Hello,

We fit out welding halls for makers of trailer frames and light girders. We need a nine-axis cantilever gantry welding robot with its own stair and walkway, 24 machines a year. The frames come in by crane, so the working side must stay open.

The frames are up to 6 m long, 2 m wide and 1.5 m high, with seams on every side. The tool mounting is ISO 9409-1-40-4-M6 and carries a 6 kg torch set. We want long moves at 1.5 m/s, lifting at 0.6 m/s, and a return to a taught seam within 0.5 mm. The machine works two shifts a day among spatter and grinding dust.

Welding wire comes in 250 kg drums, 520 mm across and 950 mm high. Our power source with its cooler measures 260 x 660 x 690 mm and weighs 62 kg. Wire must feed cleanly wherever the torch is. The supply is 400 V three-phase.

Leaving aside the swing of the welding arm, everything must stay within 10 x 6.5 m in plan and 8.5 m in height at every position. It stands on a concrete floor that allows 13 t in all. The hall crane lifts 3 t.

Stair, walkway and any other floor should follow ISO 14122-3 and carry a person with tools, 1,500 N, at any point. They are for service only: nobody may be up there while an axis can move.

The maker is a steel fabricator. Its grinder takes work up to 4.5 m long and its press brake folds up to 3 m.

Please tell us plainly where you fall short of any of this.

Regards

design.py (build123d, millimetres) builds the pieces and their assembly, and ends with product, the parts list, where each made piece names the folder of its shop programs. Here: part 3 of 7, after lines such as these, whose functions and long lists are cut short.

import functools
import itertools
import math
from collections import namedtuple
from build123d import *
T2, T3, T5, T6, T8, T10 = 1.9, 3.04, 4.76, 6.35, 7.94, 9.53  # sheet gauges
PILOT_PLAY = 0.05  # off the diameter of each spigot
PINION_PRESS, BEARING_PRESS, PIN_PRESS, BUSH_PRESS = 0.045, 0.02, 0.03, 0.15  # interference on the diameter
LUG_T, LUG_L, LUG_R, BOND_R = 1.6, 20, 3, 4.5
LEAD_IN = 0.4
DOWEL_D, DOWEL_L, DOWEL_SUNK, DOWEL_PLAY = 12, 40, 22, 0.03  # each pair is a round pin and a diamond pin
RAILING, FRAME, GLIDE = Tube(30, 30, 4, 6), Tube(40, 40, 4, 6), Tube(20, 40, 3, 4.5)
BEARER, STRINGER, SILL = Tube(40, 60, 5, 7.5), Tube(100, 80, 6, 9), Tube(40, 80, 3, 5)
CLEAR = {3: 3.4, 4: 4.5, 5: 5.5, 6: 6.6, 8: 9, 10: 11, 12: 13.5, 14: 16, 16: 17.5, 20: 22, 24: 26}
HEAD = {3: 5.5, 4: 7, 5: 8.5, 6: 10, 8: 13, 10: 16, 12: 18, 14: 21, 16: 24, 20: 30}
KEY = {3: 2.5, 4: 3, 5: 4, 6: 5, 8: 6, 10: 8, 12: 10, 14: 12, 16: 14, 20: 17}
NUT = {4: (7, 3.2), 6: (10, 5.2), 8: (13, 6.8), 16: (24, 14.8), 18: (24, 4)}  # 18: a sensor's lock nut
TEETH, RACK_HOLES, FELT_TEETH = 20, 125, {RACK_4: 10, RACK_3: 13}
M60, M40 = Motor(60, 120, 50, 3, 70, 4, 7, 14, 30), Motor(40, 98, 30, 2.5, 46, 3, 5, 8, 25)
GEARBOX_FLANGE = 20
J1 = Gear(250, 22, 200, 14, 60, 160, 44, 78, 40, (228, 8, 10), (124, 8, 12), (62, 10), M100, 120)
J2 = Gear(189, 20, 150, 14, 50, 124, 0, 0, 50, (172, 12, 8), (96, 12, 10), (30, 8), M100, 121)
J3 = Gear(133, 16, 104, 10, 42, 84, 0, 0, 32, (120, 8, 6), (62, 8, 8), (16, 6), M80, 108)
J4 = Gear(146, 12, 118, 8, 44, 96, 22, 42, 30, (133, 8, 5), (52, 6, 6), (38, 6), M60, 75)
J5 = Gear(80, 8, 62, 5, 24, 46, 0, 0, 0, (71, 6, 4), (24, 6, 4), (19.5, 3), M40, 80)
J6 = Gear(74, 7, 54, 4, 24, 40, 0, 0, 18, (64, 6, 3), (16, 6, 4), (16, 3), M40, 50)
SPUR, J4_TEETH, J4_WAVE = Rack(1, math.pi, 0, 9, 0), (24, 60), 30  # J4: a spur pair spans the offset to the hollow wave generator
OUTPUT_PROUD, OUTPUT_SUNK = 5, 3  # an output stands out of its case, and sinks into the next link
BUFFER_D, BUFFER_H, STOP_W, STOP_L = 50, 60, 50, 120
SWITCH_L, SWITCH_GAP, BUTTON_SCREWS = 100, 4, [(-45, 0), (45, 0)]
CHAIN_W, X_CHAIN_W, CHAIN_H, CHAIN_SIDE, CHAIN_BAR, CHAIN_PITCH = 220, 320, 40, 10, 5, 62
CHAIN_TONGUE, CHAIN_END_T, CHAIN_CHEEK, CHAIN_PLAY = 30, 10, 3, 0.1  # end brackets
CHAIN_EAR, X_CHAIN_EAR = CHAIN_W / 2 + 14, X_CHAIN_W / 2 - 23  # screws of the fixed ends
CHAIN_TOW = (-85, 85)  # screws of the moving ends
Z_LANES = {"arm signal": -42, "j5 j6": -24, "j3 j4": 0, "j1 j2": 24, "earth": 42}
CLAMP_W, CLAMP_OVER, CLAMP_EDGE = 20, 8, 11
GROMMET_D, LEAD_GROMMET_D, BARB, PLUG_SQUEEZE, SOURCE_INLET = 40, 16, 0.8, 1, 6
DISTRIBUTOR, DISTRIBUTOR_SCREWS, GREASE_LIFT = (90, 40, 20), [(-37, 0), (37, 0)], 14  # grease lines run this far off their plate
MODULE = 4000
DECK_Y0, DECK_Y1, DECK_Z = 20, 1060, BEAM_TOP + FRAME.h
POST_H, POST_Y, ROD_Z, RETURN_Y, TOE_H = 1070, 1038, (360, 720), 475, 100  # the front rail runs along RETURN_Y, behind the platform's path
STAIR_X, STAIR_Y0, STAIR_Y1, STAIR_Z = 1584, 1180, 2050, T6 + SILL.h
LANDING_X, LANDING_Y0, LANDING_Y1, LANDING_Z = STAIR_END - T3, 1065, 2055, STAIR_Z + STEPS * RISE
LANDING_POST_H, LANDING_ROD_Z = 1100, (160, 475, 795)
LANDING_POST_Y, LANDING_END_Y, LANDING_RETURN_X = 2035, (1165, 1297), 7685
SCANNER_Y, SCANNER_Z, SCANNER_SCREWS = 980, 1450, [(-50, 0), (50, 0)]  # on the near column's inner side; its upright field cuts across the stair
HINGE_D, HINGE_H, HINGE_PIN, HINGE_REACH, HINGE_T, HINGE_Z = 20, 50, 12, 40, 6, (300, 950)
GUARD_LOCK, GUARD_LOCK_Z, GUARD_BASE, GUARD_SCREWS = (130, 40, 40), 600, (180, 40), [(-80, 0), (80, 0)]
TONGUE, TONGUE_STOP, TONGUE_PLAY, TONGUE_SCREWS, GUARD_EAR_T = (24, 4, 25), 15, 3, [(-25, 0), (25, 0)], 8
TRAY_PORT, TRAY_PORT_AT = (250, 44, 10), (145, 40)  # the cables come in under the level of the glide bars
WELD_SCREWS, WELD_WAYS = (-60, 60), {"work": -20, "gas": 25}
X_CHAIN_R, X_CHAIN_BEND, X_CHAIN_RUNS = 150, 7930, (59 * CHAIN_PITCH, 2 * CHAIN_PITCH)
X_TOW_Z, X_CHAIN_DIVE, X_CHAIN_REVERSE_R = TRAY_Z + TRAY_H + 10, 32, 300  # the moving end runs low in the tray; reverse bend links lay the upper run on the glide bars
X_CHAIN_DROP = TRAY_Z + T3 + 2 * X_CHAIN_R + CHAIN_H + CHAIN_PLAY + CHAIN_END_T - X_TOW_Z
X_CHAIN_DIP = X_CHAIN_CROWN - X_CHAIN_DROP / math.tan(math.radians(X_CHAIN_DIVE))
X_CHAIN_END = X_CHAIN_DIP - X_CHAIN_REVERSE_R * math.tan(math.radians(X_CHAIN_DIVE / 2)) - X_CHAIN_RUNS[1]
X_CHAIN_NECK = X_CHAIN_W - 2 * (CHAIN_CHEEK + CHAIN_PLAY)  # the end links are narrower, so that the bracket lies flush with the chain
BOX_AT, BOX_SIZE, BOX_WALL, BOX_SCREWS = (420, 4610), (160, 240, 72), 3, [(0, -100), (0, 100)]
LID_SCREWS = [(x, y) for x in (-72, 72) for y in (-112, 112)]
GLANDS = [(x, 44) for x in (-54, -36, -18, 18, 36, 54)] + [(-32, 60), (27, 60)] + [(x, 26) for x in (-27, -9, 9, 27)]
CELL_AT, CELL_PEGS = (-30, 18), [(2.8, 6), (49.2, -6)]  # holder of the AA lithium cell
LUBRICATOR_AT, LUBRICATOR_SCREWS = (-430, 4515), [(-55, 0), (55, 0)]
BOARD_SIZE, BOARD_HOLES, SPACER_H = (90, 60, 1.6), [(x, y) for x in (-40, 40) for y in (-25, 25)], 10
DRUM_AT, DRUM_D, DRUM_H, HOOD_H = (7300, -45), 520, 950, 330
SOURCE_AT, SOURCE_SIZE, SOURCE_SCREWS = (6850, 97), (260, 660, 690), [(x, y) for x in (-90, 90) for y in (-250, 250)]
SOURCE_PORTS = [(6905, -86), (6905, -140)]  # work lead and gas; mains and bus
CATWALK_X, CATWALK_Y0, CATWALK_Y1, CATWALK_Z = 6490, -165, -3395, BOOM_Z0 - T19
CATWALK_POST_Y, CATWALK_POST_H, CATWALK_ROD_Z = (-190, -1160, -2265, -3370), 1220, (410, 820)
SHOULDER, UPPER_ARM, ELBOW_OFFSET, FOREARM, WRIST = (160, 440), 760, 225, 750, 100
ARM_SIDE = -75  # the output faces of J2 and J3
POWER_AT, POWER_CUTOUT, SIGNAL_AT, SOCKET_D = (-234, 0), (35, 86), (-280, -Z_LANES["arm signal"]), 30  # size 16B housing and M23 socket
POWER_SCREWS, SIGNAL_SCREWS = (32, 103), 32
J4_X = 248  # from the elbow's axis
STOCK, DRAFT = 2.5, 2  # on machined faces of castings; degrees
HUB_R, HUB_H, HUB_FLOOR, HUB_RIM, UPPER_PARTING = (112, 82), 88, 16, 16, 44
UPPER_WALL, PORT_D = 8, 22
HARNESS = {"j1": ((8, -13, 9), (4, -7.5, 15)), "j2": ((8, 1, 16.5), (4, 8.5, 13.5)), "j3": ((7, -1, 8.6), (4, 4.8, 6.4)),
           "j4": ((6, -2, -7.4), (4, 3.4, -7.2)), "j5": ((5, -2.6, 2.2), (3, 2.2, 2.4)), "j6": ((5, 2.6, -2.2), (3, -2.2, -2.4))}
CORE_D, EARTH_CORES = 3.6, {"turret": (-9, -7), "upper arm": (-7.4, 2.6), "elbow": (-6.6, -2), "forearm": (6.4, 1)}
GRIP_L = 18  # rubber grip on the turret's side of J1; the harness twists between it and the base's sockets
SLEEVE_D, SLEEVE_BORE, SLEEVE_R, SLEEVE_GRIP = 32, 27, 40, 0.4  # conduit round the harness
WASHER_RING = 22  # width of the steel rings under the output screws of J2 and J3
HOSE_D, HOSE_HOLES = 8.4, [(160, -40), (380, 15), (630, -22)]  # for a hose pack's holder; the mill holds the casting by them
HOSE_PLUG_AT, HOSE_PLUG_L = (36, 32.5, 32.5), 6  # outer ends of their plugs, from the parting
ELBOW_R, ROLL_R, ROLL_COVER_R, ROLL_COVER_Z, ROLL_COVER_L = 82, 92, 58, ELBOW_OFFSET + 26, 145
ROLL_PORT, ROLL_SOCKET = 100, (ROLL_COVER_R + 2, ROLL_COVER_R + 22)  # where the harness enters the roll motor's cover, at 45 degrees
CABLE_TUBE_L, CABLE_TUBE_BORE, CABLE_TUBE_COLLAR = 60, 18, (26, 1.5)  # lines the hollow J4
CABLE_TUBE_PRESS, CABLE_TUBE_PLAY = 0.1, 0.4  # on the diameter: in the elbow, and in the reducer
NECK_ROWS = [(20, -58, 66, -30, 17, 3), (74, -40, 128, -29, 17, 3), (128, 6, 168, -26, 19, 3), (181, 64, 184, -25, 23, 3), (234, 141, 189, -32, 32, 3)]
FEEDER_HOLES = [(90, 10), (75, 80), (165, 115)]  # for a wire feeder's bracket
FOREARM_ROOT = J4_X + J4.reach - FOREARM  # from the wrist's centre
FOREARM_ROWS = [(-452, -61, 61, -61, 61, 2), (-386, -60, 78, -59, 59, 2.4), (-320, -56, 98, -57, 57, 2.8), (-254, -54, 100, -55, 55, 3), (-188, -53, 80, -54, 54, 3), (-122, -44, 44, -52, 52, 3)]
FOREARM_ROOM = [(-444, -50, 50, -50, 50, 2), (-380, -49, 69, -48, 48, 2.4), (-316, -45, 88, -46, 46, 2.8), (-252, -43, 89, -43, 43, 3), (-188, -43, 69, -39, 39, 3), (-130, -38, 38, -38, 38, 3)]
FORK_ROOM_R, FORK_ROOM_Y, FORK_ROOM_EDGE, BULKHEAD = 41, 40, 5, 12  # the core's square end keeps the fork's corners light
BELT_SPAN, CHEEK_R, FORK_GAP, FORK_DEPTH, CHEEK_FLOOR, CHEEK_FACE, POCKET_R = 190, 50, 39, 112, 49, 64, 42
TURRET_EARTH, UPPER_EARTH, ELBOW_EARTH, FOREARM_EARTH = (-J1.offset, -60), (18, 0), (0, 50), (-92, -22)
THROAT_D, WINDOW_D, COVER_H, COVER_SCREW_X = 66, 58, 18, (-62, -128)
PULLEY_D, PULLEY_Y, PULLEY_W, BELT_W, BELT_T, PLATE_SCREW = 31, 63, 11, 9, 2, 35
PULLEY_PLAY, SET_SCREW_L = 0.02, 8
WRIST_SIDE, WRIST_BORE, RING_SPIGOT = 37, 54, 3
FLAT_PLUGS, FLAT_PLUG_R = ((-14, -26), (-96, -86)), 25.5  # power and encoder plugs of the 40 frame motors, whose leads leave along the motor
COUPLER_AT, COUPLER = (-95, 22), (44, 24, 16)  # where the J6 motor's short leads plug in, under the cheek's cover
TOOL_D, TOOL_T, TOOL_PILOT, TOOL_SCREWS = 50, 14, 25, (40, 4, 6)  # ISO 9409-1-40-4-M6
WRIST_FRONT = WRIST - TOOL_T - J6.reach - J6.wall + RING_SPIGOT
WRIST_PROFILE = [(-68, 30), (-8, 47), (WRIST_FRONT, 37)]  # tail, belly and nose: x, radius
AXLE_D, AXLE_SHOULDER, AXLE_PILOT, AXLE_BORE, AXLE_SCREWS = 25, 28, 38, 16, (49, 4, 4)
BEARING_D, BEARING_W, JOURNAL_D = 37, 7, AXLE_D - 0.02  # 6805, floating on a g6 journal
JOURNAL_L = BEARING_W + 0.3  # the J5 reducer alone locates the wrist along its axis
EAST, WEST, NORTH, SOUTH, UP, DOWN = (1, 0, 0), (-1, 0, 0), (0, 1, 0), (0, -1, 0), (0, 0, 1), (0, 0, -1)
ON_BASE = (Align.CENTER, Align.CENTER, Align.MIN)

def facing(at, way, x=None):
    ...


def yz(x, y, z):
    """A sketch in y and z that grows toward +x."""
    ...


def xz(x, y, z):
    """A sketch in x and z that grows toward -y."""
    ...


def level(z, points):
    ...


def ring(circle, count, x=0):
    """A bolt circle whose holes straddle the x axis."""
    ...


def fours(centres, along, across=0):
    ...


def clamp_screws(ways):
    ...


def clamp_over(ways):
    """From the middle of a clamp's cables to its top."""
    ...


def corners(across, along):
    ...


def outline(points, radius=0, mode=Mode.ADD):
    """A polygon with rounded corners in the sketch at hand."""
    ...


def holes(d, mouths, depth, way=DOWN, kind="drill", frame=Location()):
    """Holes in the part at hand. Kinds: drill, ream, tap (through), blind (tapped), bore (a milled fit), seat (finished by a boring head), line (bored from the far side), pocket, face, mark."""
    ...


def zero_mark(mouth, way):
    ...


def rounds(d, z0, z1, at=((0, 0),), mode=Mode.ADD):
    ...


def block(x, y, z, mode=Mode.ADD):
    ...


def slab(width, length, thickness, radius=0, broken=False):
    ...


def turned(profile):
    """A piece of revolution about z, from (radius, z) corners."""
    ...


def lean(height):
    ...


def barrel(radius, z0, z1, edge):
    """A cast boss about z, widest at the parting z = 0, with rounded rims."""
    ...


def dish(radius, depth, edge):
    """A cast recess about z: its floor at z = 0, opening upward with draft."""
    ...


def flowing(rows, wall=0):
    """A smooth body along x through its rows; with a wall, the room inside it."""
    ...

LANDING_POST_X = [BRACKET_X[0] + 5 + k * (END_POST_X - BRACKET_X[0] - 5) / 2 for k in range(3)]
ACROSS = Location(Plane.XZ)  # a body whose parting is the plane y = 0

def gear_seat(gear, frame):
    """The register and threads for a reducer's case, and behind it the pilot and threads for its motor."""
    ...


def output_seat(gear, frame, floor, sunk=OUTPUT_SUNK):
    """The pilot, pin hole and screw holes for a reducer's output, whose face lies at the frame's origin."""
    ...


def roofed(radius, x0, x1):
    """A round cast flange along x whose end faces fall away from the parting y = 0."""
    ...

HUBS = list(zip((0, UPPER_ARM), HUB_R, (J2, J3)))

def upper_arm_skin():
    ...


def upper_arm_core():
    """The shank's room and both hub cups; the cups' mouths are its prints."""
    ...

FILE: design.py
def make_upper_arm():
    with BuildPart() as part:
        add(upper_arm_skin())
        add(upper_arm_core(), mode=Mode.SUBTRACT)
        for x, radius, gear in HUBS:
            holes(2 * radius + 4, [(x, 0, -OUTPUT_SUNK - 3)], 3, UP, "face")
            holes(2 * radius + 4, [(x, 0, HUB_H + 3)], 3, kind="face")
            holes(gear.output[0] + 24, [(x, 0, HUB_FLOOR + 4)], 4, kind="pocket")
            output_seat(gear, Pos(x, 0, 0), HUB_FLOOR)
            holes(4, level(HUB_H, ring(2 * radius - 23, 4, x)), 10, kind="blind")
            side = 1 if x else -1
            zero_mark((x, side * (radius - 1), 10), (0, -side, 0))
        holes(6, [(*UPPER_EARTH, HUB_FLOOR)], HUB_FLOOR, kind="tap")
        for z, way in ((0, UP), (HUB_H, DOWN)):
            holes(HOSE_D, level(z, HOSE_HOLES), UPPER_PARTING, way)
    return part.part


def hub_cap(radius):
    with BuildPart() as part:
        with BuildSketch():
            Circle(radius - 4)
            Circle(GROMMET_D / 2, mode=Mode.SUBTRACT)
            with Locations(*ring(2 * radius - 23, 4)):
                Circle(CLEAR[4] / 2, mode=Mode.SUBTRACT)
        extrude(amount=T3)
    return part.part


def make_shoulder_cap():
    return hub_cap(HUB_R[0])


def make_elbow_cap():
    return hub_cap(HUB_R[1])


def washer_ring(gear):
    """Spreads the preload of the output screws over the cast aluminium."""
    circle, count, m = gear.output
    with BuildPart() as part:
        with BuildSketch():
            Circle((circle + WASHER_RING) / 2)
            Circle((circle - WASHER_RING) / 2, mode=Mode.SUBTRACT)
            with Locations(*ring(circle, count)):
                Circle(CLEAR[m] / 2, mode=Mode.SUBTRACT)
        extrude(amount=T5)
    return part.part


def make_shoulder_ring():
    return washer_ring(J2)


def make_elbow_ring():
    return washer_ring(J3)


J3_SEAT = facing((0, ARM_SIDE + J3.reach, 0), SOUTH, UP)
J4_SEAT = facing((J4_X, 0, ELBOW_OFFSET), EAST, UP)
ROLL_COVER_SEAT = facing((J4_X - J4.wall, 0, ROLL_COVER_Z), WEST, UP)
ROLL_COVER_SCREWS = [(-14, -49), (-14, 49)]


def elbow_casting():
    with BuildPart() as part:
        add(facing((0, 0, 0), NORTH, WEST) * barrel(ELBOW_R, ARM_SIDE + 6, 22, 6))
        add(ACROSS * flowing([(x, z0, z1, -y1, -y0, n) for x, z0, z1, y0, y1, n in NECK_ROWS]))
        add(Pos(0, 0, ELBOW_OFFSET) * roofed(ROLL_R, J4_X - J4.wall - 2, J4_X + 2))
        add(J3_SEAT * Pos(0, 0, STOCK) * dish(J3.od / 2 + 4, 50, 2), mode=Mode.SUBTRACT)
        add(J3_SEAT * facing((0, 0, -J3.wall - STOCK), DOWN) * dish(64, 30, 4), mode=Mode.SUBTRACT)
    return part.part


def make_elbow():
    with BuildPart() as part:
        add(elbow_casting())
        holes(J3.od + 3, [(0, 0, STOCK + 1)], STOCK + 1, kind="pocket", frame=J3_SEAT)
        holes(116, [(0, 0, -J3.wall - STOCK - 1)], STOCK + 1, UP, "pocket", J3_SEAT)
        gear_seat(J3, J3_SEAT)
        holes(6, [(*ELBOW_EARTH, -J3.wall)], 12, UP, "blind", J3_SEAT)
        holes(2 * ROLL_R + 4, [(0, 0, 5)], 5, kind="face", frame=J4_SEAT)
        holes(2 * ROLL_COVER_R + 1, [(0, 0, 5)], 5, kind="pocket", frame=ROLL_COVER_SEAT)
        gear_seat(J4, J4_SEAT)
        holes(4, level(0, ROLL_COVER_SCREWS), 10, kind="blind", frame=ROLL_COVER_SEAT)
        holes(CLEAR[8], [(x, -32, z) for x, z in FEEDER_HOLES], 58, NORTH)
        zero_mark((1.5 - ELBOW_R, ARM_SIDE + 18, 0), EAST)
        zero_mark((J4_X - 8, 0, ELBOW_OFFSET + ROLL_R), DOWN)
    return part.part


def make_roll_motor_cover():
    r, wall, port = ROLL_COVER_R, 2.5, facing((0, 0, ROLL_PORT), (-1, -1, 0))
    with BuildPart() as room:
        Cylinder(r - wall, ROLL_COVER_L - wall, align=ON_BASE)
        fillet(room.edges().sort_by(Axis.Z)[-1], 30 - wall)
        with BuildSketch():
            with Locations(*[Pos(1.2 * x, 1.2 * y) * Rot(0, 0, math.degrees(math.atan2(y, x))) for x, y in ROLL_COVER_SCREWS]):
                SlotOverall(36, 15)
        extrude(amount=ROLL_COVER_L, mode=Mode.SUBTRACT)
    with BuildPart() as part:
        Cylinder(r, ROLL_COVER_L, align=ON_BASE)
        fillet(part.edges().sort_by(Axis.Z)[-1], 30)
        with Locations(port):
            Cylinder(SLEEVE_D / 2 + wall, ROLL_SOCKET[1], align=ON_BASE)
        add(room.part, mode=Mode.SUBTRACT)
        holes(SLEEVE_BORE, [(0, 0, 0)], ROLL_SOCKET[0], UP, frame=port)
        holes(SLEEVE_D - SLEEVE_GRIP, [(0, 0, ROLL_SOCKET[0])], SLEEVE_D, UP, frame=port)
        rounds(10, 4, ROLL_COVER_L, ROLL_COVER_SCREWS, Mode.SUBTRACT)
        rounds(CLEAR[4], 0, 4, ROLL_COVER_SCREWS, Mode.SUBTRACT)
        holes(PORT_D, [(0, 0, ROLL_PORT)], r + 1, (-1, 1, 0))  # the leads of J3 leave here
    return part.part

def make_cable_tube():
    """Keeps the leads off the wave generator of J4, and the grease in the room of its spur pair."""
    bore, seat, nose, collar = CABLE_TUBE_BORE / 2, (J4.hollow + CABLE_TUBE_PRESS) / 2, (J4.hollow - CABLE_TUBE_PLAY) / 2, CABLE_TUBE_COLLAR[0] / 2
    tail, shoulder, tip = -J4.wall, -J4.sunk - 1, CABLE_TUBE_L - J4.wall
    front = shoulder + CABLE_TUBE_COLLAR[1]
    return turned([(bore, tail + LEAD_IN), (bore + LEAD_IN, tail), (seat - LEAD_IN, tail), (seat, tail + 2 * LEAD_IN), (seat, shoulder), (collar, shoulder), (collar, front),
                   (nose, front), (nose, tip - LEAD_IN), (nose - LEAD_IN, tip), (bore + LEAD_IN, tip), (bore, tip - LEAD_IN)])


def cheeks(radius, y0, y1, taper=0):
    """The long round of the fork, between two planes of y."""
    with BuildPart() as part:
        for y, r in ((y0, radius), (y1, radius - taper)):
            with BuildSketch(Plane.XZ.offset(-y)):
                with Locations((-BELT_SPAN / 2, 0)):
                    SlotCenterToCenter(BELT_SPAN, 2 * r)
        loft(ruled=True)
    return part.part


def forearm_skin():
    rough = CHEEK_FACE + STOCK
    with BuildPart() as part:
        for side in (-1, 1):
            add(cheeks(CHEEK_R + lean(CHEEK_FACE), 0, side * rough, lean(rough)))
        add(ACROSS * flowing(FOREARM_ROWS))
        add(roofed(66, FOREARM_ROOT - OUTPUT_SUNK - 2, FOREARM_ROOT + 12))
        for side in (-1, 1):
            add(cheeks(POCKET_R - STOCK, side * (rough + 1), side * (CHEEK_FLOOR + STOCK), 1), mode=Mode.SUBTRACT)
    return part.part


def forearm_core():
    """The room, the throat and the gap of the fork, which runs out into the sand all round as its print."""
    end = -FORK_DEPTH - BULKHEAD
    with BuildPart() as part:
        with BuildSketch(Plane.XZ) as fork_room:
            outline(corners((-BELT_SPAN, end), (-FORK_ROOM_R, FORK_ROOM_R)))
            fillet(fork_room.vertices().group_by(Axis.X)[-1], 2 * FORK_ROOM_EDGE)
            with Locations((-BELT_SPAN, 0)):
                Circle(FORK_ROOM_R)
        extrude(amount=FORK_ROOM_Y, both=True)
        fillet(part.faces().filter_by(Plane.XZ).edges(), FORK_ROOM_EDGE)
        add(ACROSS * flowing(FOREARM_ROOM))
        with Locations(yz(-FORK_DEPTH - 30, 0, 0)):
            Cylinder(THROAT_D / 2, 40, align=ON_BASE)
        with BuildSketch():
            outline(corners((-FORK_DEPTH, CHEEK_R + 30), (-FORK_GAP, FORK_GAP)), 3.5)
        extrude(amount=CHEEK_R + 25, both=True)
    return part.part


J5_SEAT = facing((0, CHEEK_FLOOR + J5.flange, 0), SOUTH, EAST)
AXLE_SEAT = facing((0, -CHEEK_FLOOR, 0), SOUTH, EAST)


def make_forearm():
    wall = CHEEK_FLOOR - FORK_GAP
    with BuildPart() as part:
        add(forearm_skin())
        add(forearm_core(), mode=Mode.SUBTRACT)
        for side in (-1, 1):
            inward = (0, -side, 0)
            add(cheeks(CHEEK_R + 5, side * CHEEK_FACE, side * (CHEEK_FACE + 5)), mode=Mode.SUBTRACT)
            add(cheeks(POCKET_R, side * CHEEK_FLOOR, side * (CHEEK_FACE + 5)), mode=Mode.SUBTRACT)
            holes(WINDOW_D, [(-BELT_SPAN, side * CHEEK_FLOOR, 0)], 24, inward, "pocket")
            holes(4, [(x, side * CHEEK_FLOOR, 0) for x in COVER_SCREW_X], wall + 3, inward, "tap")
        holes(J5.spigot, [(0, CHEEK_FLOOR, 0)], wall + 1, SOUTH, "seat")
        holes(J5.case[2], level(J5.flange, ring(*J5.case[:2])), wall, UP, "tap", J5_SEAT)
        holes(4, [(-BELT_SPAN, CHEEK_FLOOR, z) for z in (-PLATE_SCREW, PLATE_SCREW)], wall, SOUTH, "tap")
        holes(6, [(*FOREARM_EARTH, 0)], wall, kind="tap", frame=AXLE_SEAT)
        holes(AXLE_PILOT, [(0, 0, 0)], wall + 1, kind="line", frame=AXLE_SEAT)
        holes(4, [(*COUPLER_AT, 0)], wall, kind="tap", frame=AXLE_SEAT)
        holes(AXLE_SCREWS[2], level(0, ring(*AXLE_SCREWS[:2])), wall, kind="tap", frame=AXLE_SEAT)
        root = facing((FOREARM_ROOT, 0, 0), EAST, UP)
        holes(136, [(0, 0, -OUTPUT_SUNK - 5)], 5, UP, "face", root)
        output_seat(J4, root, FOREARM_ROOM[0][0] - FOREARM_ROOT)
        holes(J4.hollow, [(0, 0, 0)], FOREARM_ROOM[0][0] - FOREARM_ROOT + 1, UP, "pocket", root)
        zero_mark((FOREARM_ROOT + 5, 0, 66), DOWN)
        zero_mark((CHEEK_R + 1, FORK_GAP + wall / 2, 0), WEST)
    return part.part


def make_forearm_cover():
    wall, pillars = 2.5, [(x + BELT_SPAN / 2, 0) for x in COVER_SCREW_X]
    foot = CHEEK_FLOOR - CHEEK_FACE
    with BuildPart() as room:
        with BuildSketch():
            SlotCenterToCenter(BELT_SPAN, 2 * (CHEEK_R - wall))
        extrude(amount=COVER_H - wall)
        fillet(room.edges().group_by(Axis.Z)[-1], 14 - wall)
    with BuildPart() as part:
        with BuildSketch():
            SlotCenterToCenter(BELT_SPAN, 2 * CHEEK_R)
        extrude(amount=COVER_H)
        fillet(part.edges().group_by(Axis.Z)[-1], 14)
        add(room.part, mode=Mode.SUBTRACT)
        rounds(14, foot, COVER_H, pillars)
        rounds(8.5, foot + 4, COVER_H, pillars, Mode.SUBTRACT)
        rounds(CLEAR[4], foot, COVER_H, pillars, Mode.SUBTRACT)
    return part.part


def make_belt_motor_plate():
    """Its slots tension the belt."""
    with BuildPart() as part:
        with BuildSketch():
            Circle(POCKET_R - 1)
            Circle(M40.pilot / 2 + 0.15, mode=Mode.SUBTRACT)
            with Locations((0, -PLATE_SCREW), (0, PLATE_SCREW)):
                SlotCenterToCenter(2, CLEAR[4], mode=Mode.SUBTRACT)
        extrude(amount=T3)
        holes(M40.m, level(T3, ring(M40.pcd, 4)), T3, kind="tap")
    return part.part


def make_wrist():
    """Turned about z, which is the axis of J6; J5 runs along y."""
    tail, belly, nose = [(r, x) for x, r in WRIST_PROFILE]
    output = CHEEK_FLOOR + J5.flange - J5.reach
    with BuildPart() as part:
        with BuildSketch(Plane.XZ):
            with BuildLine():
                ThreePointArc(tail, belly, nose)
                Polyline(nose, (WRIST_BORE / 2, WRIST_FRONT), (WRIST_BORE / 2, tail[1] + 10), (0, tail[1] + 10), (0, tail[1]), tail)
            make_face()
        revolve(axis=Axis.Z)
        for side in (-1, 1):
            holes(116, [(0, side * (WRIST_SIDE + 11), -4)], 11, (0, -side, 0), "face")
        holes(BEARING_D - BEARING_PRESS, [(0, -WRIST_SIDE, 0)], BEARING_W, NORTH, "seat")
        holes(34, [(0, BEARING_W - WRIST_SIDE, 0)], 12, NORTH, "pocket")
        holes(33, [(0, output - 13, 0)], 8, NORTH, "pocket")
        output_seat(J5, facing((0, output, 0), SOUTH, UP), 5, WRIST_SIDE - output)
        holes(J6.case[2], level(WRIST_FRONT, [(y, x) for x, y in ring(*J6.case[:2])]), 10, kind="blind")
    return part.part


def make_wrist_ring():
    """Carries the J6 motor on its spigot, which centres it in the wrist, and the reducer in front."""
    r, register, pilot, spigot = J6.od / 2, J6.spigot / 2, M40.pilot / 2, (WRIST_BORE - PILOT_PLAY) / 2
    with BuildPart() as part:
        add(turned([(pilot, 0), (spigot - LEAD_IN, 0), (spigot, LEAD_IN), (spigot, RING_SPIGOT), (r, RING_SPIGOT), (r, J6.wall), (register, J6.wall),
                    (register, J6.wall - J6.sunk - 1), (pilot, J6.wall - J6.sunk - 1)]))
        holes(CLEAR[J6.case[2]], level(J6.wall, ring(*J6.case[:2])), J6.wall)
        holes(M40.m, level(0, ring(M40.pcd, 4)), 8, UP, "blind")
        zero_mark((r, 0, 10), WEST)
    return part.part


def make_stub_axle():
    tip, bore, journal, pilot = WRIST_SIDE - CHEEK_FLOOR - BEARING_W, AXLE_BORE / 2, JOURNAL_D / 2, (AXLE_PILOT - PILOT_PLAY) / 2
    shoulder = tip + JOURNAL_L
    with BuildPart() as part:
        add(turned([(bore, tip), (journal - LEAD_IN, tip), (journal, tip + LEAD_IN), (journal, shoulder), (AXLE_SHOULDER / 2, shoulder), (AXLE_SHOULDER / 2, shoulder + 2),
                    (pilot - LEAD_IN, shoulder + 2), (pilot, shoulder + 2 + LEAD_IN), (pilot, 0), (29, 0), (29, 5), (bore, 5)]))
        holes(CLEAR[AXLE_SCREWS[2]], level(5, ring(*AXLE_SCREWS[:2])), 5)
    return part.part


def make_tool_flange():
    """ISO 9409-1-40-4-M6."""
    r, pilot, recess = TOOL_D / 2, J6.out / 2, TOOL_PILOT / 2
    with BuildPart() as part:
        add(turned([(0, 0), (pilot, 0), (pilot, -OUTPUT_SUNK), (r, -OUTPUT_SUNK), (r, TOOL_T - LEAD_IN), (r - LEAD_IN, TOOL_T), (recess, TOOL_T), (recess, 4), (0, 4)]))
        holes(CLEAR[J6.output[2]], level(4, ring(*J6.output[:2])), 4)
        holes(TOOL_SCREWS[2], level(TOOL_T, ring(*TOOL_SCREWS[:2])), 9, kind="blind")
        holes(6, [(TOOL_SCREWS[0] / 2, 0, TOOL_T)], 7, kind="bore")
        holes(J6.pin[1] + DOWEL_PLAY, [(-J6.pin[0], 0, 0)], TOOL_T, UP, "ream")
        zero_mark((r, 0, 3), WEST)
    return part.part


def circuit_board(pegs=()):
    with BuildPart() as part:
        with BuildSketch():
            Rectangle(*BOARD_SIZE[:2])
            with Locations(*BOARD_HOLES):
                Circle(1.6, mode=Mode.SUBTRACT)
        extrude(amount=BOARD_SIZE[2])
        for peg in pegs:
            rounds(2.6, 0, BOARD_SIZE[2], [peg], Mode.SUBTRACT)
    return part.part


def make_encoder_board():
    return circuit_board([(CELL_AT[0] + x, CELL_AT[1] + y) for x, y in CELL_PEGS])


def make_sensor_board():
    return circuit_board()


# ---------------------------------------------------------------- bought parts
@functools.cache
def make_screw(m, length):
    """ISO 4762."""
    with BuildPart() as part:
        rounds(m, -length, 0)
        rounds(HEAD[m], 0, m)
        with BuildSketch(Plane.XY.offset(m)):
            RegularPolygon(KEY[m] / 2, 6, major_radius=False)
        extrude(amount=-0.55 * m, mode=Mode.SUBTRACT)
    return part.part


def make_tapping_screw():
    return turned([(0, -9.5), (0.4, -9.5), (2.1, -6.1), (2.1, 0), (4, 0), (4, 2), (2.6, 3.5), (0, 3.5)])


def make_nut(m):
    with BuildPart() as part:
        with BuildSketch():
            RegularPolygon(NUT[m][0] / 2, 6, major_radius=False)
            Circle(m / 2, mode=Mode.SUBTRACT)
        extrude(amount=NUT[m][1])
    return part.part


def make_dowel(d, length):
    return turned([(0, 0), (0.4 * d, 0), (d / 2, d / 10), (d / 2, length - d / 10), (0.4 * d, length), (0, length)])


def make_diamond_pin(d, length, shank):
    """Its head is relieved along x, toward the pin or pilot that it is paired with."""
    with BuildPart() as part:
        add(make_dowel(d, length))
        rounds(d + PIN_PRESS, d / 5, shank - 1)
        with BuildSketch(Plane.XY.offset(shank)):
            Circle(d)
            outline([(0.36 * d, 0), (0, 0.7 * d), (-0.36 * d, 0), (0, -0.7 * d)], mode=Mode.SUBTRACT)
        extrude(amount=length, mode=Mode.SUBTRACT)
    return part.part


def make_anchor(m, grip):
    """A bonded anchor with its washer and nut; the ten diameters in the concrete are left out."""
    with BuildPart() as part:
        rounds(m, -grip, 1.5 * m)
        rounds(1.85 * m, 0, m / 6)
        with BuildSketch():
            RegularPolygon(0.75 * m, 6, major_radius=False)
        extrude(amount=m)
    return part.part


def make_spacer():
    with BuildPart() as part:
        with BuildSketch():
            RegularPolygon(2.75, 6, major_radius=False)
        extrude(amount=SPACER_H)
        rounds(3, -3, 0)
        holes(3, [(0, 0, SPACER_H)], 7, kind="tap")
    return part.part


def make_eye_bolt():
    """DIN 580 M16."""
    with BuildPart() as part:
        rounds(16, -27, 0)
        rounds(35, 0, 12)
        with Locations(xz(0, 0, 33)):
            Torus(24.5, 7)
    return part.part


def make_hatch_knob():
    return turned([(0, -15), (4, -15), (4, 0), (12, 0), (12, 30), (20, 40), (20, 62), (15, 66), (0, 66)])


def make_buffer():
    return turned([(0, -20), (6, -20), (6, 0), (BUFFER_D / 2, 0), (BUFFER_D / 2, BUFFER_H - 8), (BUFFER_D / 2 - 6, BUFFER_H), (0, BUFFER_H)])


def make_limit_switch():
    """Its sensing face is at z = 0."""
    return turned([(0, 0), (9, 0), (9, SWITCH_L - 10), (6, SWITCH_L - 10), (6, SWITCH_L), (0, SWITCH_L)])


def rail_section(guide, play=0):
    w, h = guide.rail_w / 2 + play, guide.rail_h
    half = [(w, 0), (w, 0.3 * h), (w - 0.14 * h, 0.44 * h), (w - 0.14 * h, 0.6 * h), (w, 0.74 * h), (w, 0.9 * h + play), (w - 0.1 * h, h + play)]
    return half + [(-y, z) for y, z in reversed(half)]


def make_rail(guide, start, end, screws):
    with BuildPart() as part:
        with BuildSketch(Plane.YZ.offset(start)):
            outline(rail_section(guide))
        extrude(amount=end - start)
        with Locations(*[(x, 0, guide.rail_h) for x in screws]):
            CounterBoreHole(CLEAR[guide.rail_m] / 2, guide.sink_d / 2, guide.sink_h, guide.rail_h)
    return part.part


def make_runner_block(guide):
    half, length = guide.block_w / 2, guide.block_l / 2
    with BuildPart() as part:
        block((-0.72 * length, 0.72 * length), (-half, half), (guide.gap, guide.height))
        block((-length, length), (1 - half, half - 1), (guide.gap, guide.height - 8))  # end caps with wipers
        with BuildSketch(Plane.YZ):
            outline(rail_section(guide, 0.05))
        extrude(amount=length, both=True, mode=Mode.SUBTRACT)
        holes(guide.block_m, level(guide.height, fours([(0, 0)], *guide.holes)), guide.depth, kind="tap")
    return part.part


def rack_line(rack):
    """From the pitch line to the row of screws."""
    return rack.back / 2 + rack.module + 1


def make_rack(rack, start, end, screws):
    """Its pitch line is the x axis; a tooth stands at each whole pitch."""
    m, flank, thick = rack.module, math.tan(math.radians(20)), rack.pitch / 4 - 0.05
    tooth = [(-thick - 1.25 * m * flank, -1.25 * m), (m * flank - thick, m), (thick - m * flank, m), (thick + 1.25 * m * flank, -1.25 * m)]
    teeth = [(k * rack.pitch + x, y) for k in range(round(start / rack.pitch) + 1, round(end / rack.pitch)) for x, y in tooth]
    at = [(x, -rack_line(rack)) for x in screws]
    with BuildPart() as part:
        add(Solid.extrude(Face(Wire.make_polygon([(end, -1.25 * m), *teeth[::-1], (start, -1.25 * m), (start, -rack.back), (end, -rack.back)])), (0, 0, rack.width)), clean=False)
        with Locations(*level(rack.width, at)):
            CounterBoreHole(CLEAR[rack.m] / 2, HEAD[rack.m] / 2 + 0.5, rack.m, rack.width)
    return part.part


def keyed(d, z0, z1, mode=Mode.ADD):
    """A shaft end with its DIN 6885 key, or the bore that takes it."""
    rounds(d, z0, z1, mode=mode)
    block((0, 0.6 * d), (-d / 7, d / 7), (z0, z1), mode)


def toothed_wheel(rack, teeth=TEETH):
    r, m = rack.pitch * teeth / math.tau, rack.module
    base = r * math.cos(math.radians(20))
    foot = max(base, r - m)

    def flank(radius, k, side):
        roll = lambda at: math.sqrt(max(at / base, 1) ** 2 - 1) - math.acos(min(base / at, 1))
        angle = k * math.tau / teeth + side * ((rack.pitch / 4 - 0.05) / r + roll(r) - roll(radius))
        return radius * math.cos(angle), radius * math.sin(angle)

    with BuildPart() as part:
        with BuildSketch():
            with BuildLine():
                for k in range(teeth):
                    ThreePointArc(*[flank(radius, k, -1) for radius in (foot, r, r + m)])
                    Line(flank(r + m, k, -1), flank(r + m, k, 1))
                    ThreePointArc(*[flank(radius, k, 1) for radius in (r + m, r, foot)])
                    Polyline(flank(foot, k, 1), flank(r - 1.25 * m, k, 1), flank(r - 1.25 * m, k + 1, -1), flank(foot, k + 1, -1))
            make_face()
        extrude(amount=rack.width - 2)
    return part.part


def make_pinion(rack, shaft):
    with BuildPart() as part:
        add(toothed_wheel(rack))
        keyed(shaft - PINION_PRESS, 0, rack.width, Mode.SUBTRACT)
    return part.part


def make_felt_pinion(rack):
    with BuildPart() as part:
        add(toothed_wheel(rack))
        rounds(12.1, 0, rack.width, mode=Mode.SUBTRACT)
        rounds(19, rack.width - 6.1, rack.width, mode=Mode.SUBTRACT)
    return part.part


def make_felt_axle(rack, reach):
    with BuildPart() as part:
        rounds(12, -18, reach)
        with BuildSketch():
            RegularPolygon(9.5, 6, major_radius=False)
        extrude(amount=reach - rack.width + 1.9)
        rounds(18, reach - 4, reach)
    return part.part


def motor_stations(motor):
    """Where the stator, the brake and the encoder end, behind the motor's face."""
    return -round(0.62 * motor.length), -round(0.84 * motor.length), -motor.length


def motor_barrel(motor, z0, z1):
    with BuildPart() as part:
        with BuildSketch(Plane.XY.offset(z0)):
            Rectangle(motor.frame, motor.frame)
            inner = motor.pcd / math.sqrt(8) - HEAD[motor.m] / 2 - 0.6
            with Locations(*fours([(0, 0)], 2 * inner + motor.frame)):
                RectangleRounded(motor.frame, motor.frame, HEAD[motor.m] / 2, mode=Mode.SUBTRACT)
        extrude(amount=z1 - z0)
    return part.part


def make_stator(motor):
    back, size = motor_stations(motor)[0], motor.frame
    with BuildPart() as part:
        add(motor_barrel(motor, back, -motor.flange))
        with BuildSketch():
            Rectangle(size, size)
            Circle(motor.pcd / 2 + motor.m + 0.2, mode=Mode.INTERSECT)
        extrude(amount=-motor.flange)
        rounds(motor.pilot - PILOT_PLAY, 0, motor.pilot_h)
        chamfer(part.edges().sort_by(Axis.Z)[-1], LEAD_IN)
        if motor == M40:
            block((-6, 6), (0, FLAT_PLUG_R), sorted(FLAT_PLUGS[0]))
        else:
            block((-size / 8, size / 8), (0, 0.62 * size), (back + 2, back + 2 + size / 4))  # keyed socket for power and brake
        rounds(0.5 * size + 1, back + 0.1 * size, -0.15 * size, mode=Mode.SUBTRACT)
        rounds(motor.shaft + 0.1, back, motor.pilot_h, mode=Mode.SUBTRACT)
        rounds(CLEAR[motor.m], -motor.flange, 0, ring(motor.pcd, 4), Mode.SUBTRACT)
    return part.part


def make_rotor(motor):
    back, brake, _ = motor_stations(motor)
    with BuildPart() as part:
        rounds(motor.shaft, brake - 8, motor.shaft_l)
        keyed(motor.shaft, motor.shaft_l / 2, motor.shaft_l)
        rounds(0.5 * motor.frame, back + 0.1 * motor.frame + 0.1, -0.15 * motor.frame - 0.1)  # magnets
        rounds(0.55 * motor.frame, back - 5, back - 1)  # brake disc
        rounds(0.4 * motor.frame, brake - 8, brake - 6)  # code disc
    return part.part


def make_brake(motor):
    back, brake, _ = motor_stations(motor)
    with BuildPart() as part:
        add(motor_barrel(motor, brake, back))
        rounds(0.55 * motor.frame + 2, back - 5.3, back, mode=Mode.SUBTRACT)
        rounds(motor.shaft + 2, brake, back, mode=Mode.SUBTRACT)
    return part.part


def make_encoder(motor):
    _, brake, end = motor_stations(motor)
    with BuildPart() as part:
        rounds(0.85 * motor.frame, end, brake)
        fillet(part.edges().sort_by(Axis.Z)[0], motor.frame / 14)
        if motor == M40:
            block((-5, 5), (0, FLAT_PLUG_R), FLAT_PLUGS[1])
        else:
            block((-motor.frame / 10, motor.frame / 10), (0, 0.55 * motor.frame), (end + motor.frame / 12, brake - 2))  # keyed socket
        rounds(0.6 * motor.frame, end + 4, brake, mode=Mode.SUBTRACT)
    return part.part


def make_gearbox(planet):
    motor, back = planet.motor, -planet.length
    with BuildPart() as part:
        with Locations((0, 0, -GEARBOX_FLANGE)):
            add(slab(planet.flange, planet.flange, GEARBOX_FLANGE, 12))
        with Locations((0, 0, back)):
            add(slab(motor.frame, motor.frame, 24, 14))
        rounds(planet.flange - 8, back, 0)
        rounds(planet.pilot - PILOT_PLAY, 0, 25)
        chamfer(part.edges().sort_by(Axis.Z)[-1], 1)
        rounds(planet.shaft + 0.1, -20, 25, mode=Mode.SUBTRACT)
        rounds(0.72 * planet.flange + 1, back + motor.shaft_l + 6, -20, mode=Mode.SUBTRACT)
        rounds(motor.shaft + 14.1, back, -20, mode=Mode.SUBTRACT)
        rounds(motor.pilot, back, back + motor.pilot_h + 1, mode=Mode.SUBTRACT)
        holes(planet.m, level(0, ring(planet.pcd, 4)), GEARBOX_FLANGE, kind="tap")
        holes(motor.m, level(back, ring(motor.pcd, 4)), 24, UP, "tap")
    return part.part


def make_gearbox_output(planet):
    with BuildPart() as part:
        rounds(0.72 * planet.flange, planet.motor.shaft_l + 6.1 - planet.length, -20.1)  # planet carrier
        rounds(planet.shaft, -21, planet.reach)
        keyed(planet.shaft, planet.reach - 28, planet.reach)
    return part.part


def make_input_hub(motor, wall=7):
    """The input of a gear unit, drawn from the motor's face: it clamps the keyed shaft."""
    with BuildPart() as part:
        rounds(motor.shaft + 2 * wall, motor.pilot_h + 3, motor.shaft_l + 5.95)
        keyed(motor.shaft, 0, motor.shaft_l, Mode.SUBTRACT)
    return part.part


def gear_floor(gear):
    """Where the output begins inside the case."""
    return max(gear.motor.shaft_l + 6 - gear.wall, 4) if gear.wall else 4


def make_reducer_case(gear):
    floor, race = gear_floor(gear), (gear_floor(gear) + gear.reach - OUTPUT_PROUD) / 2
    with BuildPart() as part:
        rounds(gear.spigot - PILOT_PLAY, -gear.sunk, gear.reach - OUTPUT_PROUD)
        chamfer(part.edges().filter_by(GeomType.CIRCLE), 2 * LEAD_IN)
        rounds(gear.od, 0, gear.flange)
        rounds(gear.out + 0.1, floor, gear.reach, mode=Mode.SUBTRACT)
        rounds(gear.out + 8.1, race - 2.05, race + 2.05, mode=Mode.SUBTRACT)  # main bearing
        if gear == J4:
            for x, teeth in zip((gear.offset, 0), J4_TEETH):  # room for the spur pair
                rounds((teeth + 5) * SPUR.module, -gear.sunk, 1, [(x, 0)], Mode.SUBTRACT)
            rounds(gear.hollow + 10.1, 0, floor, mode=Mode.SUBTRACT)
        else:
            rounds(gear.motor.shaft + 10.1, -gear.sunk, floor, [(gear.offset, 0)], Mode.SUBTRACT)
        rounds(CLEAR[gear.case[2]], 0, gear.flange, ring(*gear.case[:2]), Mode.SUBTRACT)
        if gear.hollow:
            rounds(gear.hollow, -gear.sunk, floor, mode=Mode.SUBTRACT)
    return part.part


def make_reducer_output(gear):
    floor, race = gear_floor(gear), (gear_floor(gear) + gear.reach - OUTPUT_PROUD) / 2
    circle, count, m = gear.output
    with BuildPart() as part:
        rounds(gear.out - PILOT_PLAY, floor + 0.1, gear.reach)
        chamfer(part.edges().sort_by(Axis.Z)[-1], LEAD_IN)
        rounds(gear.out + 8, race - 2, race + 2)
        radius, d = gear.pin
        add(Pos(-radius, 0, gear.reach - d) * make_diamond_pin(d, 2.2 * d, d))
        holes(m, level(gear.reach, ring(circle, count)), 2 * m + 2, kind="tap")
        if gear.hollow:
            rounds(gear.hollow, floor, gear.reach, mode=Mode.SUBTRACT)
    return part.part


def make_wave_generator():
    """The belt-driven input of J5, with its shaft for the pulley."""
    end = CHEEK_FLOOR + J5.flange - PULLEY_Y - PULLEY_W
    with BuildPart() as part:
        rounds(M40.shaft + 10, -J5.sunk - 1, gear_floor(J5) - 0.5)
        keyed(M40.shaft, end, 0)
    return part.part


def make_centre_gear():
    """The hollow wave generator of J4 with its spur gear."""
    with BuildPart() as part:
        add(Rot(180, 0, 180 / J4_TEETH[1]) * toothed_wheel(SPUR, J4_TEETH[1]))
        rounds(J4.hollow + 10, 0, gear_floor(J4) - 0.05)
        rounds(J4.hollow, -SPUR.width, J4.reach, mode=Mode.SUBTRACT)
    return part.part


def make_motor_pinion():
    """Drawn from the end of the motor's shaft."""
    with BuildPart() as part:
        add(Rot(180, 0, 0) * toothed_wheel(SPUR, J4_TEETH[0]))
        rounds(J4.motor.shaft + 7, -J4.motor.shaft_l / 2, 0)
        keyed(J4.motor.shaft - BEARING_PRESS, -J4.motor.shaft_l, 0, Mode.SUBTRACT)
    return part.part


def make_pulley():
    """The two pulleys face opposite ways, so that their flanges keep the belt between them."""
    r = PULLEY_D / 2  # HTD 5M, 20 teeth, drawn plain
    with BuildPart() as part:
        add(turned([(0, 0), (r + 2, 0), (r + 2, 0.8), (r, 0.8), (r, PULLEY_W), (0, PULLEY_W)]))
        keyed(M40.shaft + PULLEY_PLAY, 0, PULLEY_W, Mode.SUBTRACT)
        holes(4, [(-r, 0, PULLEY_W / 2)], r, EAST, "tap")
    return part.part


def make_set_screw():
    """ISO 4026 M4."""
    with BuildPart() as part:
        add(turned([(0, -SET_SCREW_L), (1.5, -SET_SCREW_L), (2, 0.5 - SET_SCREW_L), (2, 0), (0, 0)]))
        with BuildSketch():
            RegularPolygon(1, 6, major_radius=False)
        extrude(amount=-2.5, mode=Mode.SUBTRACT)
    return part.part


def make_belt():
    with BuildPart() as part:
        with BuildSketch():
            SlotCenterToCenter(BELT_SPAN, PULLEY_D + 2 * BELT_T)
            SlotCenterToCenter(BELT_SPAN, PULLEY_D + 0.04, mode=Mode.SUBTRACT)
        extrude(amount=BELT_W)
    return part.part


def make_bearing_inner():
    return turned(corners((AXLE_D / 2, 14.4), (0, BEARING_W)))


def make_bearing_outer():
    return turned(corners((14.5, BEARING_D / 2), (0, BEARING_W)))


def make_throat_plug():
    r = THROAT_D / 2
    return turned([(0, 0), (r - 3, 0), (r - 3, -10), (r - 0.5, -10), (r + PLUG_SQUEEZE, -7), (r + PLUG_SQUEEZE, -2), (r, 0), (r + 2, 0), (r + 2, 2), (0, 2)])


def make_hole_plug():
    r = HOSE_D / 2 + 0.2
    return turned([(0, -HOSE_PLUG_L), (r - 0.6, -HOSE_PLUG_L), (r, 1.5 - HOSE_PLUG_L), (r, 0), (0, 0)])


def make_axle_bush():
    r, length = (AXLE_BORE + BUSH_PRESS) / 2, CHEEK_FLOOR - WRIST_SIDE + BEARING_W + 5
    return turned([(r - 1.2, -length), (r - LEAD_IN, -length), (r, 2 - length), (r, 0), (r + 2, 0), (r + 2, 1.5), (r - 1.2, 1.5)])


def make_harness_grip():
    r = (J1.hollow + PLUG_SQUEEZE) / 2
    with BuildPart() as part:
        add(turned([(0, -GRIP_L), (r - 1, -GRIP_L), (r, 3 - GRIP_L), (r, 0), (0, 0)]))
        for d, x, y in itertools.chain(*HARNESS.values()):
            rounds(d, -GRIP_L, 0, [(x, y)], Mode.SUBTRACT)
        rounds(CORE_D, -GRIP_L, 0, EARTH_CORES.values(), Mode.SUBTRACT)
    return part.part


def make_grommet(wall, d=GROMMET_D, lip=1.5):
    r = d / 2
    return turned([(r - lip, -wall - 3), (r - 0.5, -wall - 3), (r + BARB, -wall), (r, -wall), (r, 0), (r + 3, 0), (r + 3, 2), (r - lip, 2)])


def make_tray_grommet():
    w, h, r = TRAY_PORT
    with BuildPart() as part:
        for out, z0, z1, mode in ((3, 0, 2, Mode.ADD), (0, -T3, 0, Mode.ADD), (BARB, -T3 - 2, -T3, Mode.ADD), (-2, -T3 - 2, 2, Mode.SUBTRACT)):
            with BuildSketch(Plane.XY.offset(z0)):
                RectangleRounded(w + 2 * out, h + 2 * out, r + out)
            extrude(amount=z1 - z0, mode=mode)
    return part.part


def make_sleeve(path):
    """Corrugated conduit, drawn smooth as it lies."""
    with BuildPart() as part:
        with BuildLine() as spine:
            FilletPolyline(*path, radius=SLEEVE_R)
        with BuildSketch(Plane(path[0], z_dir=Vector(path[1]) - Vector(path[0]))):
            Circle(SLEEVE_D / 2)
            Circle(SLEEVE_BORE / 2, mode=Mode.SUBTRACT)
        sweep(path=spine.wire())
    return part.part


def make_coupler():
    """Two keyed in-line plugs, mated, in their holder."""
    with BuildPart() as part:
        add(slab(*COUPLER, 3))
        rounds(CLEAR[4], 0, COUPLER[2], mode=Mode.SUBTRACT)
    return part.part


def make_cable_clamp(ways, height, screw_hole=CLEAR[6]):
    """Its two halves and their rubber inserts are drawn as one, shut on the cables."""
    top, screws = height + clamp_over(ways), clamp_screws(ways)
    with BuildPart() as part:
        add(slab(2 * screws[1][0] + CLAMP_W, CLAMP_W, top, 3))
        for x, d in ways.items():
            holes(d, [(x, -CLAMP_W / 2, height)], CLAMP_W, NORTH)
        rounds(screw_hole, 0, top, screws, Mode.SUBTRACT)
    return part.part


def make_earth_lug(barrel):
    with BuildPart() as part:
        rounds(12, 0, LUG_T)
        block((0, LUG_L / 2 + 1), (-2.5, 2.5), (0, LUG_T))
        with Locations(yz(LUG_L / 2, 0, barrel + 0.2)):
            Cylinder(barrel, LUG_L / 2, align=ON_BASE)
        rounds(6.4, 0, LUG_T, mode=Mode.SUBTRACT)
    return part.part


def make_arm_socket():
    with BuildPart() as part:
        add(slab(40, 40, 3, 3))
        rounds(SOCKET_D, -14, 34)
        rounds(SOCKET_D + 6, 14, 30)  # coupling nut of the keyed plug
        rounds(CLEAR[3], 0, 3, fours([(0, 0)], SIGNAL_SCREWS), Mode.SUBTRACT)
    return part.part


def make_power_socket():
    """Bulkhead housing with its latched hood, which has a gland for each of the three power cables."""
    w, length = POWER_CUTOUT
    with BuildPart() as part:
        add(slab(w + 8, length + 27, 3, 4))
        add(slab(w + 6, length + 6, 60, 6))
        with Locations((0, 0, -14)):
            add(slab(w - 1, length - 1, 14, 3))
        rounds(20, 60, 76, [(0, Z_LANES[name]) for name in ("j1 j2", "j3 j4", "j5 j6")])
        rounds(CLEAR[3], 0, 3, fours([(0, 0)], *POWER_SCREWS), Mode.SUBTRACT)
    return part.part


def make_energy_chain(radius, runs, width=CHAIN_W, ear=CHAIN_EAR, gliding=False):
    with BuildLine() as spine:
        fixed = Line((runs[0], CHAIN_H / 2), (0, CHAIN_H / 2))
        bend = JernArc(fixed @ 1, fixed % 1, radius, -180 - X_CHAIN_DIVE * gliding)
        if gliding:
            FilletPolyline(bend @ 1, *[(X_CHAIN_BEND - x, CHAIN_H / 2 + 2 * radius - X_CHAIN_DROP) for x in (X_CHAIN_DIP, X_CHAIN_END)], radius=X_CHAIN_REVERSE_R)
        else:
            PolarLine(bend @ 1, runs[1], 0)
    path = spine.wire()
    loop = path.length - sum(runs)
    stations = [start + (k + 0.5) * length / count for start, length in ((0, runs[0]), (runs[0], loop), (runs[0] + loop, runs[1]))
                for count in [round(length / CHAIN_PITCH)] for k in range(count)]
    links = [facing(path @ (s / path.length), UP, path % (s / path.length)) for s in stations]
    with BuildPart() as part:
        with BuildSketch(Plane.XY.offset(-width / 2), Plane.XY.offset(width / 2 - CHAIN_SIDE)):
            trace(path, CHAIN_H)
        extrude(amount=CHAIN_SIDE, dir=UP)
        if gliding:
            end = path @ 1
            for sides in ((-width / 2, -X_CHAIN_NECK / 2), (X_CHAIN_NECK / 2, width / 2)):
                block((end.X - runs[1], end.X), (end.Y - CHAIN_H / 2, end.Y + CHAIN_H / 2), sides, Mode.SUBTRACT)
        with Locations(*[link * Pos(0, side * (CHAIN_H - CHAIN_BAR - 4) / 2) for link in links for side in (-1, 1)]):
            Box(CHAIN_PITCH * 0.55, CHAIN_BAR, width - CHAIN_SIDE)
        half = max(ear + 10, width / 2)
        block((runs[0] - 10, runs[0] + CHAIN_TONGUE), (0, CHAIN_BAR), (-half, half))
        holes(CLEAR[6], [(runs[0] + CHAIN_TONGUE / 2, 0, z) for z in (-ear, ear)], CHAIN_BAR, NORTH)
    return part.part

def make_chain_end(width, tapped=True):
    """The moving end's bracket: it bears at z = 0, and its cheeks take the last link, which lies toward -x."""
    along, half, screws = (-CHAIN_PITCH / 2, CHAIN_TONGUE), width / 2 + CHAIN_PLAY, [(CHAIN_TONGUE / 2, y) for y in CHAIN_TOW]
    with BuildPart() as part:
        block(along, (-half - CHAIN_CHEEK, half + CHAIN_CHEEK), (0, CHAIN_END_T + CHAIN_H))
        block(along, (-half, half), (CHAIN_END_T, CHAIN_END_T + CHAIN_H), Mode.SUBTRACT)
        rounds(6 if tapped else CLEAR[6], 0, CHAIN_END_T, screws, Mode.SUBTRACT)
        if not tapped:
            rounds(HEAD[6] + 1, CHAIN_END_T - 6, CHAIN_END_T, screws, Mode.SUBTRACT)
    return part.part


def make_weld_connector():
    """A bulkhead plate with the work lead's socket and the gas coupling."""
    with BuildPart() as part:
        add(slab(140, 50, 4, 5))
        for x, d in zip(WELD_WAYS.values(), (32, 20)):
            rounds(d, -12, 34, [(x, 0)])
        rounds(4.8, 0, 4, [(x, 0) for x in WELD_SCREWS], Mode.SUBTRACT)
    return part.part


def make_stair_scanner():
    with BuildPart() as part:
        add(slab(120, 80, 6, 6))
        add(slab(80, 80, 50, 10))
        with Locations((0, 0, 50)):
            Cone(30, 38, 32, align=ON_BASE)
        rounds(CLEAR[6], 0, 6, SCANNER_SCREWS, Mode.SUBTRACT)
    return part.part


def hinge_half(z0, z1):
    """The barrel of a weld-on hinge, with its wing toward +x."""
    with BuildPart() as part:
        rounds(HINGE_D, z0, z1)
        block((0, HINGE_REACH), (-HINGE_T / 2, HINGE_T / 2), (z0, z1))
    return part.part


def make_hinge_pin_half():
    with BuildPart() as part:
        add(hinge_half(-HINGE_H, 0))
        rounds(HINGE_PIN - 0.2, 0, HINGE_H - 10)
    return part.part


def make_hinge_socket_half():
    with BuildPart() as part:
        add(hinge_half(0, HINGE_H))
        rounds(HINGE_PIN, 0, HINGE_H - 6, mode=Mode.SUBTRACT)
    return part.part


def make_gate_buffer():
    height = HINGE_REACH - RAILING.w / 2
    return turned([(0, -10), (2.5, -10), (2.5, 0), (8, 0), (8, height), (0, height)])


def make_guard_lock():
    """The tongue enters its side at +y; bolt and solenoid are not drawn."""
    with BuildPart() as part:
        add(slab(*GUARD_BASE, GUARD_EAR_T, 5))
        add(slab(*GUARD_LOCK, 5))
        with Locations(xz(0, GUARD_LOCK[1] / 2, GUARD_LOCK[2] / 2)):
            Box(*(size + 2 * TONGUE_PLAY for size in TONGUE), align=ON_BASE, mode=Mode.SUBTRACT)
        rounds(CLEAR[5], 0, GUARD_EAR_T, GUARD_SCREWS, Mode.SUBTRACT)
    return part.part


def make_lock_tongue():
    with BuildPart() as part:
        add(slab(70, 18, GUARD_EAR_T, 4))
        add(slab(26, 18, TONGUE_STOP))
        with Locations((0, 0, TONGUE_STOP)):
            Box(*TONGUE, align=ON_BASE)
        rounds(CLEAR[5], 0, GUARD_EAR_T, TONGUE_SCREWS, Mode.SUBTRACT)
    return part.part


def make_distributor():
    with BuildPart() as part:
        add(slab(*DISTRIBUTOR, 3))
        rounds(CLEAR[6], 0, DISTRIBUTOR[2], DISTRIBUTOR_SCREWS, Mode.SUBTRACT)
    return part.part


def make_base_connector():
    with BuildPart() as part:
        add(slab(360, 50, 4, 5))
        add(slab(310, 46, 40, 6))
        block((-148, 148), (-17, 17), (-12, 0))
        rounds(4.8, 0, 4, [(-170, 0), (170, 0)], Mode.SUBTRACT)
    return part.part


def make_stop_button():
    with BuildPart() as part:
        add(slab(106, 50, 4, 5))
        add(slab(70, 50, 48, 6))
        add(turned([(0, 48), (11, 48), (11, 60), (20, 62), (20, 70), (12, 75), (0, 75)]))
        rounds(4.8, 0, 4, BUTTON_SCREWS, Mode.SUBTRACT)
    return part.part


def make_junction_box():
    w, h, depth = BOX_SIZE
    with BuildPart() as part:
        add(slab(w, h, depth, 8))
        with Locations((0, 0, 2 * BOX_WALL)):
            add(slab(w - 2 * BOX_WALL, h - 2 * BOX_WALL, depth, 5), mode=Mode.SUBTRACT)
        rounds(13, 0, depth, LID_SCREWS)
        rounds(CLEAR[6], 0, 2 * BOX_WALL, BOX_SCREWS, Mode.SUBTRACT)
        holes(4, level(depth, LID_SCREWS), 14, kind="tap")
        holes(3, level(2 * BOX_WALL, BOARD_HOLES), 5, kind="tap")
        holes(12, [(x, -h / 2, z) for x, z in GLANDS], BOX_WALL, NORTH)  # membrane glands
    return part.part


def make_junction_lid():
    with BuildPart() as part:
        add(slab(*BOX_SIZE[:2], BOX_WALL, 8))
        rounds(CLEAR[4], 0, BOX_WALL, LID_SCREWS, Mode.SUBTRACT)
    return part.part


def make_lubricator():
    with BuildPart() as part:
        add(slab(130, 60, 6, 6))
        add(slab(84, 110, 80, 14))
        rounds(70, 80, 130)
        rounds(CLEAR[6], 0, 6, LUBRICATOR_SCREWS, Mode.SUBTRACT)
    return part.part


def make_wire_drum():
    r = DRUM_D / 2
    return turned([(0, 0), (r, 0), (r, DRUM_H - 30), (r + 5, DRUM_H - 30), (r + 5, DRUM_H), (r - 6, DRUM_H), (r - 6, DRUM_H - 200), (170, DRUM_H - 200), (170, 15), (0, 15)])


def make_drum_hood():
    r = DRUM_D / 2 + 5
    with BuildPart() as part:
        with BuildSketch(Plane.XZ) as sketch:
            outline([(r + 0.3, -25), (r + 4, -25), (r + 4, 8), (40, HOOD_H), (7, HOOD_H), (7, HOOD_H - 4), (38, HOOD_H - 4), (r - 5, 12), (r - 5, 0), (r + 0.3, 0)])
            fillet([v for v in sketch.vertices() if 30 < v.X < 50], 45)
        revolve(axis=Axis.Z)
    return part.part


def make_power_source():
    w, length, h = SOURCE_SIZE
    with BuildPart() as part:
        with BuildSketch(Plane.YZ):
            outline([(-length / 2, 0), (length / 2, 0), (length / 2, h - 130), (length / 2 - 70, h - 50), (70 - length / 2, h - 10), (-length / 2, h - 60)], 25)
        extrude(amount=w / 2, both=True)
        with BuildSketch(Plane.YZ.offset(-w / 2 + 10), Plane.YZ.offset(w / 2 - 35)):  # carrying handles
            outline(corners((40 - length / 2, length / 2 - 60), (h - 120, h + 10)), 40)
            outline(corners((110 - length / 2, length / 2 - 90), (h - 90, h - 15)), 20, Mode.SUBTRACT)
        extrude(amount=25)
        with BuildSketch(Plane.YZ.offset(-w / 2), Plane.YZ.offset(w / 2 - 5)):  # side panels, and the seam over the cooler
            outline(corners((60 - length / 2, length / 2 - 60), (260, h - 150)), 20)
            outline(corners((-length / 2, length / 2), (215, 225)))
        extrude(amount=5, mode=Mode.SUBTRACT)
        with Locations(*[(0, y, z) for y in (-length / 2, length / 2) for z in range(50, 400, 30)]):  # louvres
            Box(w - 70, 12, 12, mode=Mode.SUBTRACT)
        holes(8, level(0, SOURCE_SCREWS), 20, UP, "tap")
        rounds(50, 0, SOURCE_INLET, [(x - SOURCE_AT[0], y - SOURCE_AT[1]) for x, y in SOURCE_PORTS], Mode.SUBTRACT)  # inlets with their own cord grips
    return part.part


# ---------------------------------------------------------------- where the copies stand
MODULES, HALF_RAIL = (0, MODULE), RAILING.w / 2
DECK_TOP, LANDING_TOP, CATWALK_TOP = DECK_Z + T5, LANDING_Z + T5, CATWALK_Z + T8
HANDRAIL_Z, LANDING_RAIL_Z, CATWALK_RAIL_Z = DECK_TOP + POST_H + HALF_RAIL, LANDING_TOP + LANDING_POST_H + HALF_RAIL, CATWALK_TOP + CATWALK_POST_H + HALF_RAIL
CATWALK_POST_X = CATWALK_X + 5 + HALF_RAIL
STAIR_POST_Y, STRINGER_Y = (STAIR_Y0 + HALF_RAIL, STAIR_Y1 - HALF_RAIL), (STAIR_Y0 + STRINGER.h / 2, STAIR_Y1 - STRINGER.h / 2)
QUARTER = Rot(0, 0, 90)
GATE = Pos(LANDING_POST_X[0], LANDING_POST_Y - HALF_RAIL - HINGE_REACH, LANDING_TOP)  # it stands open, along the landing's railing
